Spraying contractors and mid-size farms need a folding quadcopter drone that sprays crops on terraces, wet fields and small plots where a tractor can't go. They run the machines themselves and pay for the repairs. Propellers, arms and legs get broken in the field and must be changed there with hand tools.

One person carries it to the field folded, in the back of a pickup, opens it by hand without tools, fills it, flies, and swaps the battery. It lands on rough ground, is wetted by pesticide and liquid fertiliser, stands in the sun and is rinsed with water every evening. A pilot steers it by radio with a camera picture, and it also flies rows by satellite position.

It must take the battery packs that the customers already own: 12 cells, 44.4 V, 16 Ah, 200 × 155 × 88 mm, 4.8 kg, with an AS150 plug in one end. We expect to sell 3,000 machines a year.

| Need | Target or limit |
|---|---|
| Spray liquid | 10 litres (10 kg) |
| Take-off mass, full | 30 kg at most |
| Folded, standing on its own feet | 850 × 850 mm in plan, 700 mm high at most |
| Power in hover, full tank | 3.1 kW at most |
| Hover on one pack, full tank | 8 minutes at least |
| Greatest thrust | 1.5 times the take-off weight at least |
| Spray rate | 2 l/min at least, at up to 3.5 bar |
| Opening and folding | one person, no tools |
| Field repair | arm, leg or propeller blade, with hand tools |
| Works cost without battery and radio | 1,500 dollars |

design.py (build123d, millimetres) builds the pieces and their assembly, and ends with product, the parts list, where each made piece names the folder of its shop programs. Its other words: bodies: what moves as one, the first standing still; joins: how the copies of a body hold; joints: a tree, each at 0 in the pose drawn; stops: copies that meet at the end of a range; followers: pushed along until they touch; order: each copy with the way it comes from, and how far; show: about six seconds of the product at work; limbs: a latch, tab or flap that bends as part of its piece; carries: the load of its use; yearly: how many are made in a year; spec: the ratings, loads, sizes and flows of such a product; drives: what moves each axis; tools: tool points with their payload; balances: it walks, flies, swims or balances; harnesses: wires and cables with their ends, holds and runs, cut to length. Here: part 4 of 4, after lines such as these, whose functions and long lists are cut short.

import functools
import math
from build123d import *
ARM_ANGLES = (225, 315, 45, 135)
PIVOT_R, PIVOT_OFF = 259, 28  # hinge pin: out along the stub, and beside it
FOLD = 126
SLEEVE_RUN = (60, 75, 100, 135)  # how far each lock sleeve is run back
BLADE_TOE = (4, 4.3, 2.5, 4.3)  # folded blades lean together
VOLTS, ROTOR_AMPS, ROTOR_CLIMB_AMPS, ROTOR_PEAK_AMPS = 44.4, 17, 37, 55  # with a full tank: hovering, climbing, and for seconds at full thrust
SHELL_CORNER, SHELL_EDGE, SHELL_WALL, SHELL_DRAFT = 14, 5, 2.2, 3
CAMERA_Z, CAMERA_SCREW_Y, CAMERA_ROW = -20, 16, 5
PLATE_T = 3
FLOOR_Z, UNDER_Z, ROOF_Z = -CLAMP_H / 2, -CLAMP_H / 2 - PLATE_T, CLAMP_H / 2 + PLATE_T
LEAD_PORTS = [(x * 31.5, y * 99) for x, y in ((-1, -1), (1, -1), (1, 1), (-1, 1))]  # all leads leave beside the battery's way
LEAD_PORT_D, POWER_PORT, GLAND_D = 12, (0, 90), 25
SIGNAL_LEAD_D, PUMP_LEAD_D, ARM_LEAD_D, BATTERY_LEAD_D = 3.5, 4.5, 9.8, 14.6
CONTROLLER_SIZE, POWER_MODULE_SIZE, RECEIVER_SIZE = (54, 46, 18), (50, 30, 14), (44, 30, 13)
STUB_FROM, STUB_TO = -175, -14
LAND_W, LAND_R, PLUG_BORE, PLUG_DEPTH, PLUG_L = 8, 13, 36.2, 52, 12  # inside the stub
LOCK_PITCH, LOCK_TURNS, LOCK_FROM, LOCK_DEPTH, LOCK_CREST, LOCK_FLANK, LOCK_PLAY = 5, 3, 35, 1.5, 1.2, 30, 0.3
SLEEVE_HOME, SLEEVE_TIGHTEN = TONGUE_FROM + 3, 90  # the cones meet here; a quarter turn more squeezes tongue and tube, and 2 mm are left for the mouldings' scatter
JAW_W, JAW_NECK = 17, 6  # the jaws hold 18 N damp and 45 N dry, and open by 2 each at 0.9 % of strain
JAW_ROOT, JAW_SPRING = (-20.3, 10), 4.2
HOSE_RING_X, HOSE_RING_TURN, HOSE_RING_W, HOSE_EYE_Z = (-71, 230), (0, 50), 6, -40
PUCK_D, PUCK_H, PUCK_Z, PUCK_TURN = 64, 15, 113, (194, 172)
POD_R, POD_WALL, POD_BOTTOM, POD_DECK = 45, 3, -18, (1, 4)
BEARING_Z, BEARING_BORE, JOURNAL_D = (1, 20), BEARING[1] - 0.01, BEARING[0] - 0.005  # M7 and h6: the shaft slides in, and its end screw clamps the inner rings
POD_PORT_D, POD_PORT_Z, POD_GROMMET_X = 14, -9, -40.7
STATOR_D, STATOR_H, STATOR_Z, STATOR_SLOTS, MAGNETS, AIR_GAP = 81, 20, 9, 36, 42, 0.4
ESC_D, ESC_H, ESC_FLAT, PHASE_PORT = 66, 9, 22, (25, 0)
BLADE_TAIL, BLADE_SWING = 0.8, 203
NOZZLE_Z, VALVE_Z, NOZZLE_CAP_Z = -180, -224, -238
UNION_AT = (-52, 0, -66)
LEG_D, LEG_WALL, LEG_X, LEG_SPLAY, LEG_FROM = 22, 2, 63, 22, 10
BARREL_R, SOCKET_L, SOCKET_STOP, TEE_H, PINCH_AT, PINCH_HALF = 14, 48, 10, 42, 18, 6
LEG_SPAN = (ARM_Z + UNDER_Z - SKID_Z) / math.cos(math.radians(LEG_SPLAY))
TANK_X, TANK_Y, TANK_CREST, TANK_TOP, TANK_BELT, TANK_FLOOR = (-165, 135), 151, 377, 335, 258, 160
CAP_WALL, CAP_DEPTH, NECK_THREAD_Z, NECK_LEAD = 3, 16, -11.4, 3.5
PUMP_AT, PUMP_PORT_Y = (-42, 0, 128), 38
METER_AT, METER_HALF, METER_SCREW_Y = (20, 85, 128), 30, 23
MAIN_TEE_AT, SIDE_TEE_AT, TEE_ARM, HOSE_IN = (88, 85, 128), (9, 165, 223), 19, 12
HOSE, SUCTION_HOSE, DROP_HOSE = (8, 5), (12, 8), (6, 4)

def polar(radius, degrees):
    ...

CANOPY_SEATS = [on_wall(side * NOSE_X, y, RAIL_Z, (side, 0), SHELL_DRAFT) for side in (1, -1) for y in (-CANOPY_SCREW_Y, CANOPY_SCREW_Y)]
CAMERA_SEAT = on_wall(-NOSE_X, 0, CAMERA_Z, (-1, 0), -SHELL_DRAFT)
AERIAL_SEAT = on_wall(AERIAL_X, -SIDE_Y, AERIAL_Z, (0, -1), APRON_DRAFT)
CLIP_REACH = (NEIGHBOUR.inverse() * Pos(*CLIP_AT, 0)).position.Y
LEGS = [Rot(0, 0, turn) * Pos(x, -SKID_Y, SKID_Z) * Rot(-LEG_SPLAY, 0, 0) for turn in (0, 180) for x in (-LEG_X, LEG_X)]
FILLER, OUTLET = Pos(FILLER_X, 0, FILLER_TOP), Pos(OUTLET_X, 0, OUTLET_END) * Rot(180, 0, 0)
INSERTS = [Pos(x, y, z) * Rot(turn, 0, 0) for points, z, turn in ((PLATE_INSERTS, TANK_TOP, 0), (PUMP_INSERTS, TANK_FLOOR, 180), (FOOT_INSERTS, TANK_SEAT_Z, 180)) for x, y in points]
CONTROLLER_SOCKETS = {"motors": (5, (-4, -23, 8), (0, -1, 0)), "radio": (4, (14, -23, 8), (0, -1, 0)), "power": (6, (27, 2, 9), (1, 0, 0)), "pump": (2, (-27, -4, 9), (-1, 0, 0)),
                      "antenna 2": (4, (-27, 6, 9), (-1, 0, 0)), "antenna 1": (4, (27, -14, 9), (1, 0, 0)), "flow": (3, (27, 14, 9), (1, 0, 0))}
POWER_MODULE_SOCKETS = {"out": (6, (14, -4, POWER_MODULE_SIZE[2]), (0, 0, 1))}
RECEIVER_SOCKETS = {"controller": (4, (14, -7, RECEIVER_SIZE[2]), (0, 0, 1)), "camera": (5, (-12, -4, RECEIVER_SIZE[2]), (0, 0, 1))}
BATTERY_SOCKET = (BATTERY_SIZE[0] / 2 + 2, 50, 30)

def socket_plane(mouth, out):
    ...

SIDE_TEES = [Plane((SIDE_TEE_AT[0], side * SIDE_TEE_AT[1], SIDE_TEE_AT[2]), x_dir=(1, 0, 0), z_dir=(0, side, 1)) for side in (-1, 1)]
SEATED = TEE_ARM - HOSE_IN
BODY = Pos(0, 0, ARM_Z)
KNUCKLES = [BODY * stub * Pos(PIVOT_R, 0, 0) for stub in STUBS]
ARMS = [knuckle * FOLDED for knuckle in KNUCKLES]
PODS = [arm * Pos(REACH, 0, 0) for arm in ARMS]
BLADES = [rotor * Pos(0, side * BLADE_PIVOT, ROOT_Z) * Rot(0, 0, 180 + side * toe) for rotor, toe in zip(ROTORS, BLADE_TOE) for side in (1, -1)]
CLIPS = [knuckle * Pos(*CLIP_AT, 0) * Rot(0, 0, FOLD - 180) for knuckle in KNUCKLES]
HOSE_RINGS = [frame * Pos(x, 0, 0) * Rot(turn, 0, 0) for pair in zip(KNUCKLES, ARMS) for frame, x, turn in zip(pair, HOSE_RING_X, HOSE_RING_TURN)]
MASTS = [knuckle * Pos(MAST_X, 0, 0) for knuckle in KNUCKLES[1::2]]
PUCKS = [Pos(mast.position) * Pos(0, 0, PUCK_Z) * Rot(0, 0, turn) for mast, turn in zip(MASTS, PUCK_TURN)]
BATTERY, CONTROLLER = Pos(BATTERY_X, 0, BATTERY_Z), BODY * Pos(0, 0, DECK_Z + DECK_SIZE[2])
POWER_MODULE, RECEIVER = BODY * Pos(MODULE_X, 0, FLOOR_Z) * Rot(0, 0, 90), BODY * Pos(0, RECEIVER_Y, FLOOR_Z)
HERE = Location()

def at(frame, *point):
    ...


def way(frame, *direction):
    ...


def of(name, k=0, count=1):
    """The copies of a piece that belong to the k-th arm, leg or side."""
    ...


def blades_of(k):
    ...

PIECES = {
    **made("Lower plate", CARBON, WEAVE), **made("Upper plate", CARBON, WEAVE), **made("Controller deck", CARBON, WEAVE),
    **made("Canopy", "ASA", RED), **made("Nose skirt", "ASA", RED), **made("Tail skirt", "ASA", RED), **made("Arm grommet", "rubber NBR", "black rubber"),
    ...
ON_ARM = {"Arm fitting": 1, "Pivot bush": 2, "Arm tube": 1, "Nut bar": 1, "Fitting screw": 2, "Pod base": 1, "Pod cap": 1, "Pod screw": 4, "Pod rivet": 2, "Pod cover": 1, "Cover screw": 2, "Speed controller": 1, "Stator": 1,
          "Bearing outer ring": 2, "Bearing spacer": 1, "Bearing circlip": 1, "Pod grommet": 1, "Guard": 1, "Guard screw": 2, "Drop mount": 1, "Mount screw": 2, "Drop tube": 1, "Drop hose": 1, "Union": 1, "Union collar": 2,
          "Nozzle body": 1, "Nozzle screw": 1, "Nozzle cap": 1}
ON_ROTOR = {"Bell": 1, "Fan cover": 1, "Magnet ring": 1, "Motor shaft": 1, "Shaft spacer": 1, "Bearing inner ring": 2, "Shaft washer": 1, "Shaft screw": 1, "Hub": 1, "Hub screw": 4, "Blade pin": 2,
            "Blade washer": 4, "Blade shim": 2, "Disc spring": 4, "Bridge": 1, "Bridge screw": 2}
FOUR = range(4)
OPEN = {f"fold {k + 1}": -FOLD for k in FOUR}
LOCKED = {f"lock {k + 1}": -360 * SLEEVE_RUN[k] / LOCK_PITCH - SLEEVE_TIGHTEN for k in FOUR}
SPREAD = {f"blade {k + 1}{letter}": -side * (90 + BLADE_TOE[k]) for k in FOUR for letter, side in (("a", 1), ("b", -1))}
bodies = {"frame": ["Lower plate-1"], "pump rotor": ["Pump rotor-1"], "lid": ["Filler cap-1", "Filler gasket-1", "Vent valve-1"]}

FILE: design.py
joints = [{"name": "pump", "type": "hinge", "on": "frame", "moves": "pump rotor", "at": list(PUMP_AT), "axis": [1, 0, 0]},
          {"name": "filler", "type": "screw", "on": "frame", "moves": "lid", "at": at(FILLER, 0, 0, NECK_THREAD_Z), "axis": [0, 0, 1], "pitch": LOCK_PITCH, "range": [0, 720], "comes_out": True,
           "holds_by": ["Filler gasket-1", "Tank-1"]}]
drives = [{"joint": "pump", "by": ["Pump-1", "Pump rotor-1"], "rated": 0.16, "peak": 0.35, "speed": 21000}]
# The screws of canopy and camera have a dry nylon patch, which does no harm to ASA and ABS.
# Every other screw without a locknut is set in medium threadlocker, which is not listed as a join
joins = [["Flight controller-1", "Controller deck-1", "glue"], ["Power module-1", "Lower plate-1", "glue"], ["Receiver-1", "Lower plate-1", "glue"],  # double-sided foam tape
         ["Filler gasket-1", "Filler cap-1", "press"], ["Vent valve-1", "Filler cap-1", "press"], ["Filler strainer-1", "Tank-1", "rests"],
         *[[insert, "Tank-1", "press"] for insert in of("Tank insert", 0, len(INSERTS))],  # pressed in at 190 C, so that the wall flows into the knurls
         ["End seal-1", "Tail skirt-1", "glue"], ["End seal-2", "Nose skirt-1", "glue"], ["Floor seal-1", "Lower plate-1", "glue"], *[[pad, "Battery plate-1", "glue"] for pad in (*of("Battery pad", 0, 2), "Stop pad-1")],
         *[[strap, held, "tie"] for strap in ("Front strap-1", "Rear strap-1") for held in ("Battery-1", "Battery plate-1")], ["Tail strap-1", "Battery plate-1", "tie"],
         *[[f"{hose} hose-1", end, "press"] for hose, *ends in (("Suction", "Outlet elbow-1", "Pump-1"), ("Pressure", "Pump-1", "Flowmeter-1"), ("Meter", "Flowmeter-1", "Hose tee-1"),
                                                                ("Left branch", "Hose tee-1", "Hose tee-2"), ("Right branch", "Hose tee-1", "Hose tee-3")) for end in ends]]  # the collets and O-rings of push-in ports hold all hoses
stops, limbs, followers = [], [], []
for k in range(2):
    joins += [[f"Mast-{k + 1}", f"Mast clamp-{k + 1}", "glue"], [f"Mast-{k + 1}", f"Antenna seat-{k + 1}", "glue"], [f"Antenna-{k + 1}", f"Antenna seat-{k + 1}", "glue"],
              [f"Mast clamp-{k + 1}", f"Stub-{2 * k + 2}", "clamp"], *[[copy, f"Skid-{k + 1}", "press"] for copy in of("Skid foam", k, 3) + of("Skid plug", k, 2)]]
for k in FOUR:
    n, aside = k + 1, {f"fold {(k - 1) % 4 + 1}": -FOLD / 2}  # the arm that lies across this knuckle swings out first
    bodies[f"arm {n}"] = [*[copy for name, count in ON_ARM.items() for copy in of(name, k, count)], of("Hose ring", k, 2)[1]]
    bodies[f"sleeve {n}"] = of("Lock sleeve", k)
    bodies[f"rotor {n}"] = [copy for name, count in ON_ROTOR.items() for copy in of(name, k, count)]
    joints += [{"name": f"fold {n}", "type": "hinge", "on": "frame", "moves": f"arm {n}", "at": at(KNUCKLES[k], 0, PIVOT_OFF, 0), "axis": [0, 0, 1], "range": [-FOLD, 0],
                "after": aside, "holds_by": [f"Arm clip-{n % 4 + 1}", f"Arm tube-{n}"]},
               {"name": f"lock {n}", "type": "screw", "on": f"arm {n}", "moves": f"sleeve {n}", "at": at(ARMS[k], SLEEVE_HOME + SLEEVE_RUN[k], 0, 0), "axis": way(ARMS[k], 1, 0, 0),
                "pitch": LOCK_PITCH, "range": [LOCKED[f"lock {n}"], 0], "after": {**aside, f"fold {n}": -FOLD}, "holds_by": [f"Lock sleeve-{n}", f"Arm fitting-{n}"],
                "comes_out": True},  # it slides freely, and screws only its last four turns
               {"name": f"rotor {n}", "type": "hinge", "on": f"arm {n}", "moves": f"rotor {n}", "at": at(PODS[k], 0, 0, BEARING_Z[1]), "axis": [0, 0, 1]}]
    drives.append({"joint": f"rotor {n}", "by": [f"Stator-{n}", f"Magnet ring-{n}"], "rated": 2.4, "peak": 5.5, "speed": 22200})
    stops += [{"joint": f"fold {n}", "at": -FOLD, "between": [f"Arm tube-{n}", f"Knuckle-{n}"]}, {"joint": f"fold {n}", "at": 0, "between": [f"Arm tube-{n}", f"Arm clip-{n % 4 + 1}"]}]
    for jaw, side in ((f"upper jaw {n}", 1), (f"lower jaw {n}", -1)):  # the next knuckle's clip springs over this arm's tube
        root, (low, high) = CLIP_REACH + JAW_ROOT[0], sorted((side * JAW_ROOT[1], side * 30))
        limbs.append({"name": jaw, "of": f"Arm clip-{n % 4 + 1}", "box": [[root - 4, -JAW_W, low], [CLIP_REACH + 30, JAW_W, high]], "at": at(CLIPS[n % 4], root, 0, side * JAW_ROOT[1]),
                      "axis": way(CLIPS[n % 4], 0, -side, 0), "range": [0, JAW_SPRING]})
        followers.append({"joint": jaw, "between": [jaw, f"Arm tube-{n}"], "toward": -1})
    for i, (letter, blade) in enumerate(zip("ab", blades_of(k))):
        name = f"blade {n}{letter}"
        bodies[name] = [blade]
        joints.append({"name": name, "type": "hinge", "on": f"rotor {n}", "moves": name, "at": at(BLADES[2 * k + i], 0, 0, 0), "axis": [0, 0, 1], "range": sorted([0, math.copysign(BLADE_SWING + BLADE_TOE[k], SPREAD[name])]),
                       "after": {f"fold {n}": -FOLD / 2}, "holds_by": [of("Blade washer", 2 * k + i, 2)[1], blade]})
    joins += [[f"{a}-{n}", f"{b}-{n}", how] for a, b, how in (("Arm fitting", "Arm tube", "glue"), ("Pod base", "Arm tube", "clamp"), ("Pod cap", "Arm tube", "clamp"), ("Stator", "Pod base", "glue"), ("Magnet ring", "Bell", "glue"),
                                                             ("Motor shaft", "Bell", "press"), ("Speed controller", "Pod cover", "glue"), ("Drop tube", "Drop mount", "glue"), ("Nozzle body", "Drop tube", "clamp"),
                                                             ("Drop hose", "Nozzle body", "press"), ("Drop hose", "Union", "press"), ("Leg socket", "Leg", "clamp"), ("Tank clamp", "Leg", "clamp"),
                                                             ("Skid tee", "Leg", "clamp"), ("Arm grommet", "Stub", "press"), ("Pod grommet", "Pod base", "press"), ("Bearing circlip", "Pod base", "snap"),
                                                             ("Stub plug", "Stub", "press"), ("Nut bar", "Arm tube", "glue"))]
    joins += [[copy, f"{host}-{n}", how] for name, host, how in (("Root clamp", "Stub", "clamp"), ("Pivot bush", "Arm fitting", "press"), ("Bearing outer ring", "Pod base", "press"),
                                                                 ("Blade pin", "Hub", "press"), ("Pod rivet", "Arm tube", "stake")) for copy in of(name, k, 2)]
    joins += [[pin, clamp, "press"] for pin, clamp in zip(of("Root pin", k, 2), of("Root clamp", k, 2))]
    joins += [[ring, f"{host}-{n}", "press"] for ring, host in zip(of("Hose ring", k, 2), ("Stub", "Arm tube"))]


def put(copies, direction=None, travel=40, frame=HERE, **more):
    step = {"put": [copies] if isinstance(copies, str) else copies, **more}
    return {**step, "from": way(frame, *direction), "travel": travel} if direction else step


def group(name, steps, direction, travel, frame=HERE):
    return [{"group": name, "steps": steps}, put("@" + name, direction, travel, frame)]


OUT, IN, LEFT, RIGHT, TOP, BELOW = (1, 0, 0), (-1, 0, 0), (0, 1, 0), (0, -1, 0), (0, 0, 1), (0, 0, -1)


def pod_steps(k):
    n, pod = k + 1, PODS[k]
    lower, upper = zip(of("Bearing outer ring", k, 2), of("Bearing inner ring", k, 2))
    return [put(f"Pod base-{n}"), put(list(upper), BELOW, 60), put([f"Bearing spacer-{n}", f"Shaft spacer-{n}"], BELOW, 60), put(list(lower), BELOW), put(f"Bearing circlip-{n}", BELOW),
            put(f"Pod grommet-{n}", path=[way(pod, 12, 0, 0), [0, 0, -30]]), put(f"Stator-{n}", TOP),
            *group(f"bell {n}", [put(f"Bell-{n}"), put(f"Motor shaft-{n}", TOP, 50), put(f"Magnet ring-{n}", BELOW), put(f"Fan cover-{n}", TOP)], TOP, 50),
            put(f"Shaft washer-{n}", BELOW), put(f"Shaft screw-{n}", BELOW),
            *group(f"cover {n}", [put(f"Pod cover-{n}"), put(f"Speed controller-{n}", TOP)], BELOW, 40), put(of("Cover screw", k, 2), BELOW),
            put(f"Guard-{n}", BELOW, 70, pod), put(of("Guard screw", k, 2), BELOW)]


def arm_steps(k):
    n, knuckle, arm = k + 1, KNUCKLES[k], ARMS[k]
    stub_ring, arm_ring = of("Hose ring", k, 2)
    mast = [put(f"Mast clamp-{n // 2}", IN, 120, knuckle), put(f"Mast screw-{n // 2}", TOP)] if k % 2 else []
    stub = [put(f"Knuckle-{n}"), put(f"Stub-{n}", IN, 70, knuckle), put(of("Knuckle screw", k, 4)[:2], TOP), put(of("Knuckle screw", k, 4)[2:], BELOW),
            put(stub_ring, IN, 120, knuckle), *mast, put(f"Arm grommet-{n}", IN, 120, knuckle), *[put(clamp, IN, 80, knuckle) for clamp in of("Root clamp", k, 2)[::-1]],
            put(of("Root pin", k, 2), RIGHT, 20, knuckle), put(of("Root pinch screw", k, 2), TOP)]
    outer = [put(f"Arm tube-{n}"), put(f"Nut bar-{n}", IN, 60, arm),  # bonded just inside the tube's mouth, on two jig screws
             put(f"Arm fitting-{n}", IN, 90, arm), put(of("Fitting screw", k, 2), LEFT, 30, arm),
             *[put(bush, side) for bush, side in zip(of("Pivot bush", k, 2), (TOP, BELOW))], put(f"Lock sleeve-{n}", OUT, 320, arm), put(arm_ring, OUT, 200, arm),
             put(f"Arm clip-{n % 4 + 1}", OUT, 150, arm),
             *group(f"pod {n}", pod_steps(k), OUT, 70, arm), put(f"Pod cap-{n}", TOP, 60), put(of("Pod screw", k, 4), TOP),
             *[put(rivet, side) for rivet, side in zip(of("Pod rivet", k, 2), (TOP, BELOW))]]
    return (group(f"stub {n}", stub, TOP, 80),
            [*group(f"outer arm {n}", outer, (0.3, 1, 0), 70, knuckle), put(f"Pivot bolt-{n}", TOP, 70), put(f"Pivot nut-{n}", BELOW),
             put(f"Stub plug-{n}", path=[way(knuckle, -PLUG_DEPTH - 1, 0, 0), [0, 0, 60]])])


def clip_steps(k):
    n = k + 1
    return [put(f"Clip screw-{n}", TOP, 60), put(f"Clip nut-{n}", BELOW)]


def leg_steps(side):
    frame = LEGS[2 * side]
    return [put(of("Leg", side, 2), BELOW, 440, frame), put(of("Socket pinch screw", side, 2), OUT, 25, frame)]


def skid_steps(side):
    frame = LEGS[2 * side]
    foams, tees, plugs = of("Skid foam", side, 3), of("Skid tee", side, 2)[::-1 if side else 1], of("Skid plug", side, 2)
    skid = [put(f"Skid-{side + 1}"), put(foams[1], OUT, 320)]
    for end, tee, foam, plug in zip((IN, OUT), tees, foams[::2], plugs):
        skid += [put(tee, end, 220), put(foam, end, 120), put(plug, end)]
    skid += [put(of("Skid screw", side, 2), RIGHT, 40, frame), put(of("Tee nut", side, 4)[1::2], LEFT, 20, frame)]
    return [put(of("Tank pinch screw", side, 4), OUT, 25, frame), *group(f"skid {side + 1}", skid, BELOW, 60, frame), put(of("Tee pinch screw", side, 2), RIGHT, 30, frame), put(of("Tee nut", side, 4)[::2], LEFT, 20, frame)]


def nozzle_steps(k):
    n, pod = k + 1, PODS[k]
    drop = [put(f"Drop mount-{n}"), put(f"Drop tube-{n}", BELOW), put(f"Drop hose-{n}", in_place="threaded"), put([f"Nozzle body-{n}", f"Nozzle cap-{n}"], BELOW), put(f"Nozzle screw-{n}", LEFT, 20, pod),
            put([f"Union-{n}", *of("Union collar", k, 2)], IN, 30, pod)]
    return [*group(f"drop {n}", drop, BELOW, 40), put(of("Mount screw", k, 2), path=[[0, 0, -30], way(pod, 90, 0, 0)])]


def propeller_steps(k):
    n, washers, discs = k + 1, of("Blade washer", k, 4), of("Disc spring", k, 4)
    return [put(f"Hub-{n}", TOP), put(of("Hub screw", k, 4), TOP), put(of("Blade pin", k, 2), TOP), put(washers[::2], TOP), put(blades_of(k), TOP), put(washers[1::2], TOP),
            put(of("Blade shim", k, 2), TOP), put(discs[::2], TOP), put(discs[1::2], TOP), put(f"Bridge-{n}", TOP), put(of("Bridge screw", k, 2), TOP)]


def tee(k):
    return [f"Hose tee-{k + 1}", *of("Tee collar", k, 3)]


SKIRT_STEPS = [put(["Nose skirt-1", "Tail skirt-1"], BELOW, 60), put(of("Skirt screw", 0, 4), BELOW), put(of("Skirt nut", 0, 4), TOP), put("Floor seal-1", TOP),
               put("Camera-1", TOP, 30, CAMERA_SEAT.location), put(of("Camera screw", 0, 2), BELOW, 20, CAMERA_SEAT.location), put(of("End seal", 0, 2), TOP)]
CANOPY_STEPS = [put("Canopy-1"), put("Aerial socket-1", BELOW, 20, AERIAL_SEAT.location), put("Aerial nut-1", TOP, 20, AERIAL_SEAT.location)]
TANK_STEPS = [put("Tank-1"), *[put(of("Tank insert", k, 4), side, 90) for k, side in enumerate((TOP, BELOW, BELOW))],
              put("Battery plate-1", TOP, 60), put(of("Insert washer", 0, 4), TOP), put(of("Insert screw", 0, 4), TOP), put(of("Battery pad", 0, 2), TOP), put("Stop pad-1", OUT),
              put(of("Tank clamp", 0, 4), BELOW, 90), put(of("Tank screw", 0, 4), BELOW, 90), put("Filler strainer-1", TOP, 60), put("Outlet strainer-1", BELOW, 60), put("Outlet gasket-1", BELOW),
              {"group": "lid", "steps": [put("Filler cap-1"), put("Filler gasket-1", BELOW), put("Vent valve-1", TOP)]},
              put("@lid", TOP, 20, lead=LOCK_PITCH, at=at(FILLER, 0, 0, 0)), put("Outlet cap-1", BELOW, 20, lead=LOCK_PITCH, at=at(OUTLET, 0, 0, 0)),
              put(["Outlet elbow-1", "Elbow collar-1"], BELOW), put("Pump bracket-1", BELOW), put(of("Insert washer", 1, 4), BELOW), put(of("Insert screw", 1, 4), BELOW),
              put(["Pump-1", "Pump rotor-1"], BELOW), put("Flowmeter-1", BELOW), put(of("Pump screw", 0, 6), BELOW, 70),
              *[put(f"{hose} hose-1", in_place="threaded") for hose in ("Suction", "Pressure")], put("Meter hose-1", OUT, 80), put(tee(0), OUT),
              *[put(f"{hose} branch hose-1", in_place="threaded") for hose in ("Left", "Right")], *[put(tee(k + 1), TOP, 30, SIDE_TEES[k].location) for k in range(2)]]
order = [put("Lower plate-1"), put([*of("Lead grommet", 0, 3), "Pump grommet-1", "Cable gland-1"], TOP), put("Gland nut-1", BELOW), put(of("Standoff", 0, 4), TOP), put(of("Standoff nut", 0, 4), BELOW),
         *SKIRT_STEPS, put(of("Leg socket", 0, 4), BELOW), put(of("Socket screw", 0, 16), TOP),
         *[step for k in FOUR for step in arm_steps(k)[0]], put(of("Lower plate screw", 0, 16), BELOW, 20),
         *leg_steps(0), *group("tank", TANK_STEPS, BELOW, 400, LEGS[0]), *leg_steps(1), *skid_steps(0), *skid_steps(1), put("Power board-1", TOP), put(of("Damper", 0, 4), TOP),
         *[step for k in FOUR for step in arm_steps(k)[1]], *[step for k in FOUR for step in clip_steps(k)],
         put("Controller deck-1", TOP), put(of("Deck screw", 0, 4), TOP), put("Flight controller-1", TOP), put(["Power module-1", "Receiver-1"], TOP, 60),
         *[step for k in FOUR for step in nozzle_steps(k)],
         *group("roof", [put("Upper plate-1"), put(of("Canopy rail", 0, 2), BELOW), put(of("Rail screw", 0, 4), TOP)], TOP, 80), put(of("Upper plate screw", 0, 16), TOP),
         put(of("Mast", 0, 2), TOP), put(of("Antenna seat", 0, 2), TOP), put(of("Antenna", 0, 2), TOP),
         {"group": "canopy", "steps": CANOPY_STEPS}, put("@canopy", path=[[0, 0, 66], [80, 80, 0], [0, 0, 120]]),
         *[put(of("Canopy screw", i, 2), TOP, 20, CANOPY_SEATS[2 * i].location) for i in range(2)], put("Aerial-1", TOP, 20, AERIAL_SEAT.location),
         *[step for k in FOUR for step in propeller_steps(k)],
         put("Battery-1", OUT, 300), put(["Front strap-1", "Rear strap-1"], in_place="tied"), put("Tail strap-1", in_place="tied")]


def plugged(unit, frame, socket, **more):
    pins, mouth, out = socket
    return {"on": unit, "by": f"JST GH {pins}", "at": at(frame, *mouth), "out": way(frame, *out), "row": way(frame, *socket_plane(mouth, out).x_dir), "keyed": "labels", **more}


def controller(name, **more):
    return plugged("Flight controller-1", CONTROLLER, CONTROLLER_SOCKETS[name], **more)


def on_board(ref, **more):
    return {"board": "Power board-1", "ref": ref, **more}


def ending(unit, by, frame, point, out, **more):
    return {"on": unit, "by": by, "at": at(frame, *point), "out": way(frame, *out), **more}


def leg_tie(k, x, y, z):
    return {"tie": f"Leg-{k + 1}", "at": at(LEGS[k], x, y, z), "along": way(LEGS[k], *TOP)}


def led(frame, *points):
    return [at(frame, *point) for point in points]


def floor_grommet(k):
    return {"by": f"Lead grommet-{k}" if k else "Pump grommet-1", "at": at(BODY, *LEAD_PORTS[k], UNDER_Z + PLATE_T / 2), "along": list(TOP)}


def straight(first, second, size, *cores):
    """Wires from pin to like pin: net, colour and amps of each."""
    return [[net, f"{first}.{pin + 1}", f"{second}.{pin + 1}", f"{size} {colour}", amps] for pin, (net, colour, amps) in enumerate(cores)]


def cable(kind, d, first, second, *cores):
    return [{"kind": kind, "d": d, "from": first, "to": second, "cores": [[net, str(pin + 1), str(pin + 1), colour, amps] for pin, (net, colour, amps) in enumerate(cores)]}]


def arm_harnesses(k):
    n, knuckle, arm, pod, plug = k + 1, KNUCKLES[k], ARMS[k], PODS[k], f"Stub plug-{k + 1}"
    round_pin = [at(knuckle * Pos(0, PIVOT_OFF, 0), *polar(20, FOLD * share - 90), 0) for share in (0, 0.33, 0.67, 1)]
    leads = {str(pin + 1): at(pod, -ESC_FLAT, y, z) for pin, (y, z) in enumerate(((-2.4, -11.5), (2.4, -11.5), (-0.7, -14.6), (0.7, -14.6)))}
    end, side = (math.copysign(1, v) for v in polar(1, ARM_ANGLES[k]))
    eyes = {name: {"by": ring, "at": at(frame, 0, 0, HOSE_EYE_Z), "along": way(frame, *OUT)} for name, ring, frame in zip(("stub", "arm"), of("Hose ring", k, 2), HOSE_RINGS[2 * k:])}
    beside = (LEG_D + HOSE[0]) / 2
    if end < 0:
        tie, rise = leg_tie(k, 0, -beside, 350), [152, [-38, side * 164, 250], [-42, side * 168, 290], "leg", 148, [-68, side * 146, 385], [-100, side * 112, 420]]
    else:
        tie, rise = leg_tie(k, -side * beside, 0, 350), [148, [60, side * 161, 240], [83, side * 163, 285], "leg", 145, [80, side * 122, 392], [102, side * 108, 422]]
    return [
        {"name": f"Phases {n}", "after": f"Stator-{n}",
         "ends": {"motor": ending(f"Stator-{n}", "lead", pod, (*PHASE_PORT, STATOR_Z), BELOW, row=way(pod, *OUT), pitch=3.9),
                  "driver": ending(f"Speed controller-{n}", "solder", pod, (0, -21, POD_BOTTOM + ESC_H + 1.8), (-1, 0, 0.3), row=way(pod, *RIGHT), pitch=3.9)},
         "runs": [["motor", 108, *led(pod, *[(*polar(22, angle), -4) for angle in (35, 90, 145, 200)]), "driver"]],
         "wires": straight("motor", "driver", "AWG14 silicone", *[(f"{phase}{n}", colour, 26) for phase, colour in zip("UVW", ("blue", "yellow", "orange"))])},
        {"name": f"Arm {n}", "after": f"Pivot nut-{n}",
         "ends": {"driver": ending(f"Speed controller-{n}", "lead", pod, (-ESC_FLAT, 0, -11.5), IN, pins=leads),
                  "power": on_board(f"J{k + 2}", fitted_in_place=True, mm2=3.5, after=plug),  # soldered on at the bench, once the leads are through the pod's bush
                  "throttle": on_board(f"J{k + 6}", after=plug)},
         "holds": {"pod": {"by": f"Pod grommet-{n}", "at": at(pod, POD_GROMMET_X - 3, 0, POD_PORT_Z), "along": way(pod, *IN)},
                   "stub": {"by": plug, "at": at(knuckle, STUB_FROM + PLUG_DEPTH - PLUG_L / 2, 0, 0), "along": way(knuckle, *IN), "after": plug}},
         "runs": [{"via": ["driver", 22, "pod", 562, *led(arm, (300, -6, -8), (200, 6, -8), (100, -6, -6), (20, 8, 0)), *round_pin[::-1], *led(knuckle, (-30, 8, 0), (-80, -2, -2)), "stub"], "cover": "braid"},
                  ["stub", 60, "power"], {"via": ["stub", 76, "throttle"], "cover": "twisted"}],
         "wires": [*straight("driver", "power", "AWG12 silicone", ("GND", "black", ROTOR_AMPS), ("VBAT", "red", ROTOR_AMPS)),
                   [f"PWM{n}", "driver.3", "throttle.1", "AWG26 white", 0.01], ["GND", "driver.4", "throttle.2", "AWG26 black", 0.01]]},
        {"name": f"Hose {n}",
         "ends": {"tee": ending(f"Hose tee-{k // 2 + 2}", "fitting", SIDE_TEES[k // 2].location, (end * TEE_ARM, 0, 0), (end, 0, 0)), "union": ending(f"Union-{n}", "fitting", pod * Pos(UNION_AT), (-TEE_ARM, 0, 0), IN)},
         "holds": {"leg": tie, **eyes},
         "runs": [["tee", *rise, "stub", 316, *led(knuckle, (-28, 18, -44)), *led(arm, (70, 48, -38)), "arm", 148, "union"]],
         "cables": [{"kind": "clear PU hose", "d": HOSE[0], "from": "tee", "to": "union", "colour": "white"}]}]


def antenna_harness(k):
    mast, puck, half = MASTS[k], PUCKS[k], BODY * Rot(0, 0, 180 * k)
    socket = {"by": "tape", "on": f"Leg socket-{2 * k + 2}", "at": at(LEGS[2 * k + 1], 0, BARREL_R + SIGNAL_LEAD_D / 2, LEG_SPAN - 22), "along": way(half, *IN)}
    return {"name": f"Antenna {k + 1}", "after": "Antenna-1",
            "ends": {"antenna": ending(f"Antenna-{k + 1}", "lead", puck, (PUCK_D / 2 + 5, 0, 6), OUT), "controller": controller(f"antenna {k + 1}", fitted_in_place=True)},
            "holds": {"mast": {"tie": f"Mast-{k + 1}", "at": at(mast, 0, 3.8, 52), "along": list(BELOW)}, "leg": socket, "floor": floor_grommet(2 * k + 1)},
            "runs": [["antenna", 108, *led(puck, (52, 0, -6), (40, 0, -30)), "mast", 182, *led(mast, (0, 24, 18), (-2, 30, -20), (-25, 28, -50)), "leg", 54, *led(half, (37, -99, -49)), "floor",
                      140, *led(half, (32, -96, 4), (35, -72, 16), (48, -32, 14)), "controller"]],
            "cables": cable("4x0.08 twisted-pair cable", 3.5, "antenna", "controller", ("+5V", "red", 0.1), ("CANH", "white", 0.02), ("CANL", "yellow", 0.02), ("GND", "black", 0.1))}


# Supply rails
#   VBAT 44.4 V, 70 A hovering, 150 A climbing and 220 A for seconds: battery with its protection board, AS150 anti-spark plug (pulling it cuts all drives), AWG6 leads, power board J1.
#     Rotors 1 to 4: J2 to J5 and "Arm n" to the 80 A speed controller in each pod, "Phases n" to its stator; throttle from the flight controller by "Throttles", J10, and J6 to J9.
#   VPUMP 44.4 V, 1.4 A, fuse F1: J11 and "Pump" to the pump's own driver; its speed signal comes from the flight controller.
#   VPMU 44.4 V, 0.25 A, fuse F2: J12 and "Module supply" to the power module.
#   +5V, 1.5 A: power module, "Controller supply", flight controller; from there "Antenna n", "Flowmeter" and "Radio", and from the receiver "Camera" and "Aerial".
#     Each of these ports has a resettable fuse, so that a short in an outside lead doesn't stop the flight controller.
harnesses = [
    *[harness for k in FOUR for harness in arm_harnesses(k)], *[antenna_harness(k) for k in range(2)],
    {"name": "Battery", "after": "Power board-1",
     "ends": {"board": on_board("J1", out=list(TOP)),  # leads and contacts are soldered at the bench; the plug's housings screw on once the contacts are through the gland
              "battery": ending("Battery-1", "AS150", BATTERY, BATTERY_SOCKET, OUT, row=list(RIGHT), fitted_in_place=True, after="Battery-1")},
     "holds": {"gland": {"by": "Cable gland-1", "at": at(BODY, *POWER_PORT, FLOOR_Z + 18), "along": list(BELOW)}},
     "runs": [["board", 102, *led(BODY, (0, 47, 10), (0, 68, 28), (0, 89, 12)), "gland", 264, *led(BODY, (*POWER_PORT, -40), (24, 91, -76), (90, 90, -86), (134, 91, -96), (156, 71, -101)), "battery"]],
     "wires": straight("board", "battery", "AWG6 silicone", ("GND", "black", 4 * ROTOR_AMPS + 2), ("VBAT", "red", 4 * ROTOR_AMPS + 2))},
    {"name": "Throttles", "after": "Receiver-1", "ends": {"board": on_board("J10"), "controller": controller("motors")}, "runs": [["board", 38, *led(BODY, (-1, -46, 9)), "controller"]],
     "wires": straight("board", "controller", "AWG26", *[(net, "black" if net == "GND" else "white", 0.01) for net in ("PWM1", "PWM4", "GND", "PWM3", "PWM2")])},
    {"name": "Module supply", "after": "Receiver-1", "ends": {"board": on_board("J12"), "module": ending("Power module-1", "lead", POWER_MODULE, (-10, -4, POWER_MODULE_SIZE[2]), TOP, row=list(LEFT), pitch=2.2)},
     "runs": [["board", 88, *led(BODY, (74, -10, 26)), "module"]], "wires": straight("board", "module", "AWG20 silicone", ("GND", "black", 0.25), ("VPMU", "red", 0.25))},

    {"name": "Controller supply", "after": "Receiver-1", "ends": {"module": plugged("Power module-1", POWER_MODULE, POWER_MODULE_SOCKETS["out"]), "controller": controller("power")},
     "runs": [{"via": ["module", 90, *led(BODY, (86, 12, 12)), "controller"], "cover": "braid"}],
     "wires": straight("module", "controller", "AWG26", *[("+5V", "red", 0.75)] * 2, ("VSENSE", "yellow", 0.01), ("PGOOD", "white", 0.01), *[("GND", "black", 0.75)] * 2)},
    {"name": "Radio", "after": "Receiver-1", "ends": {"receiver": plugged("Receiver-1", RECEIVER, RECEIVER_SOCKETS["controller"]), "controller": controller("radio")},
     "runs": [{"via": ["receiver", 90, *led(BODY, (14, -78, 12)), "controller"], "cover": "braid"}],
     "wires": straight("receiver", "controller", "AWG26", ("+5V", "red", 0.9), ("SBUS", "white", 0.01), ("TELEMETRY", "yellow", 0.01), ("GND", "black", 0.9))},
    {"name": "Camera", "after": "Receiver-1", "ends": {"camera": ending("Camera-1", "lead", BODY * CAMERA_SEAT.location, (0, CAMERA_ROW, 0), BELOW), "receiver": plugged("Receiver-1", RECEIVER, RECEIVER_SOCKETS["camera"])},
     "holds": {"floor": {"by": "tape", "on": "Lower plate-1", "at": at(BODY, -106, 0, FLOOR_Z + 1.8), "along": list(OUT)}},
     "runs": [["camera", 32.5, "floor", 162, *led(BODY, (-85, -16, -17), (-62, -34, 0), (-45, -52, 8), (-20, -82, 13)), "receiver"]],
     "cables": cable("5x0.08 twisted-pair cable", 3.5, "camera", "receiver", ("+5V", "red", 0.6), ("VIDEO+", "green", 0.01), ("VIDEO-", "white", 0.01), ("LAMPS", "yellow", 0.01), ("GND", "black", 0.6))},
    {"name": "Aerial", "after": "Receiver-1",
     "ends": {"socket": ending("Aerial socket-1", "lead", BODY * AERIAL_SEAT.location, (0, 0, -SHELL_WALL - 5), BELOW), "receiver": ending("Receiver-1", "U.FL", RECEIVER, (17, 3, RECEIVER_SIZE[2]), TOP, exit=[0.9, -0.4, 0])},
     "runs": [["socket", 130, *led(BODY, (54, -119, -6), (34, -122, 8), (24, -108, 12), (38, -104, 2)), "receiver"]], "cables": [{"kind": "coax", "d": 1.4, "from": "socket", "to": "receiver"}]},
    {"name": "Pump", "after": "Receiver-1",
     "ends": {"pump": ending("Pump-1", "lead", Pos(PUMP_AT), (-46, -25, 0), RIGHT, row=list(OUT), pitch=2), "board": on_board("J11", fitted_in_place=True), "controller": controller("pump", fitted_in_place=True)},
     "holds": {"leg": leg_tie(0, -LEG_D / 2 - 2.4, 0, 325), "top": leg_tie(0, 0, LEG_D / 2 + 2.4, 395), "floor": floor_grommet(0), "fork": {"at": at(BODY, -64, -32, 14), "along": [-0.6, 0.8, 0]}},
     "runs": [{"via": ["pump", 275, [-80, -70, 134], [-78, -125, 178], [-86, -160, 232], [-86, -166, 280], "leg", 75, "top", 84, "floor", 108, *led(BODY, (-32, -96, 6), (-38, -70, 17)), "fork"], "cover": "braid"},
              ["fork", 72, *led(BODY, (-92, -8, 4)), "board"], {"via": ["fork", 66, *led(BODY, (-62, -8, 12)), "controller"], "cover": "twisted"}],
     "wires": [*straight("pump", "board", "AWG20 silicone", ("GND", "black", 1.4), ("VPUMP", "red", 1.4)), ["SPRAY", "pump.3", "controller.1", "AWG26 white", 0.01], ["GND", "pump.4", "controller.2", "AWG26 black", 0.01]]},
    {"name": "Flowmeter", "after": "Receiver-1", "ends": {"meter": ending("Flowmeter-1", "lead", Pos(METER_AT) * Rot(0, 0, 30), (17, 0, 15), OUT), "controller": controller("flow", fitted_in_place=True)},
     "holds": {"leg": leg_tie(2, 0, -LEG_D / 2 - 1.8, 325), "top": leg_tie(2, -LEG_D / 2 - 1.8, 0, 385), "floor": floor_grommet(2)},
     "runs": [["meter", 245, [70, 108, 152], [86, 128, 185], [94, 168, 232], [86, 188, 275], "leg", 65, "top", 108, [66, 105, 398], [38, 101, 416], "floor",
               140, *led(BODY, (31, 96, 4), (33, 72, 16), (48, 32, 14)), "controller"]],
     "cables": cable("3x0.14 cable", 3.5, "meter", "controller", ("+5V", "red", 0.02), ("FLOW", "yellow", 0.01), ("GND", "black", 0.02))},
]

product = {
    "name": "Folding crop-spraying quadcopter, 10 litres",
    "yearly": 3000,
    "pieces": PIECES,
    "bodies": bodies,
    "joins": joins,
    "joints": joints,
    "stops": stops,
    "limbs": limbs,
    "followers": followers,
    "drives": drives,
    "balances": True,
    "tools": [{"on": "Tank-1", "at": [-20, 0, TANK_BELT], "payload_kg": 10}],
    "carries": [{"on": ["Tank-1"], "newtons": 100}],
    "order": order,
    "harnesses": harnesses,
    "show": [{"move": dict.fromkeys(OPEN, -FOLD / 2), "seconds": 0.9}, {"move": OPEN, "seconds": 0.9}, {"move": LOCKED, "seconds": 1}, {"move": SPREAD, "seconds": 1},
             {"move": {"pump": 2160, **{f"rotor {k + 1}": 1800 if k % 2 else -1800 for k in FOUR}}, "seconds": 3, "steady": True}],
    "spec": {"grams": 16100,
             "volts": VOLTS, "watts": 3100,
             "flows": [{"of": "water", "bar": 0, "in": at(FILLER, 0, 0, -8), "out": at(SIDE_TEES[0].location, SEATED, 0, 0), "bore": 4},
                       {"of": "water", "bar": 3.5, "in": at(PODS[0] * Pos(UNION_AT), -SEATED, 0, 0), "out": at(PODS[0], 0, 0, NOZZLE_CAP_Z - 18), "bore": 1}]},
}
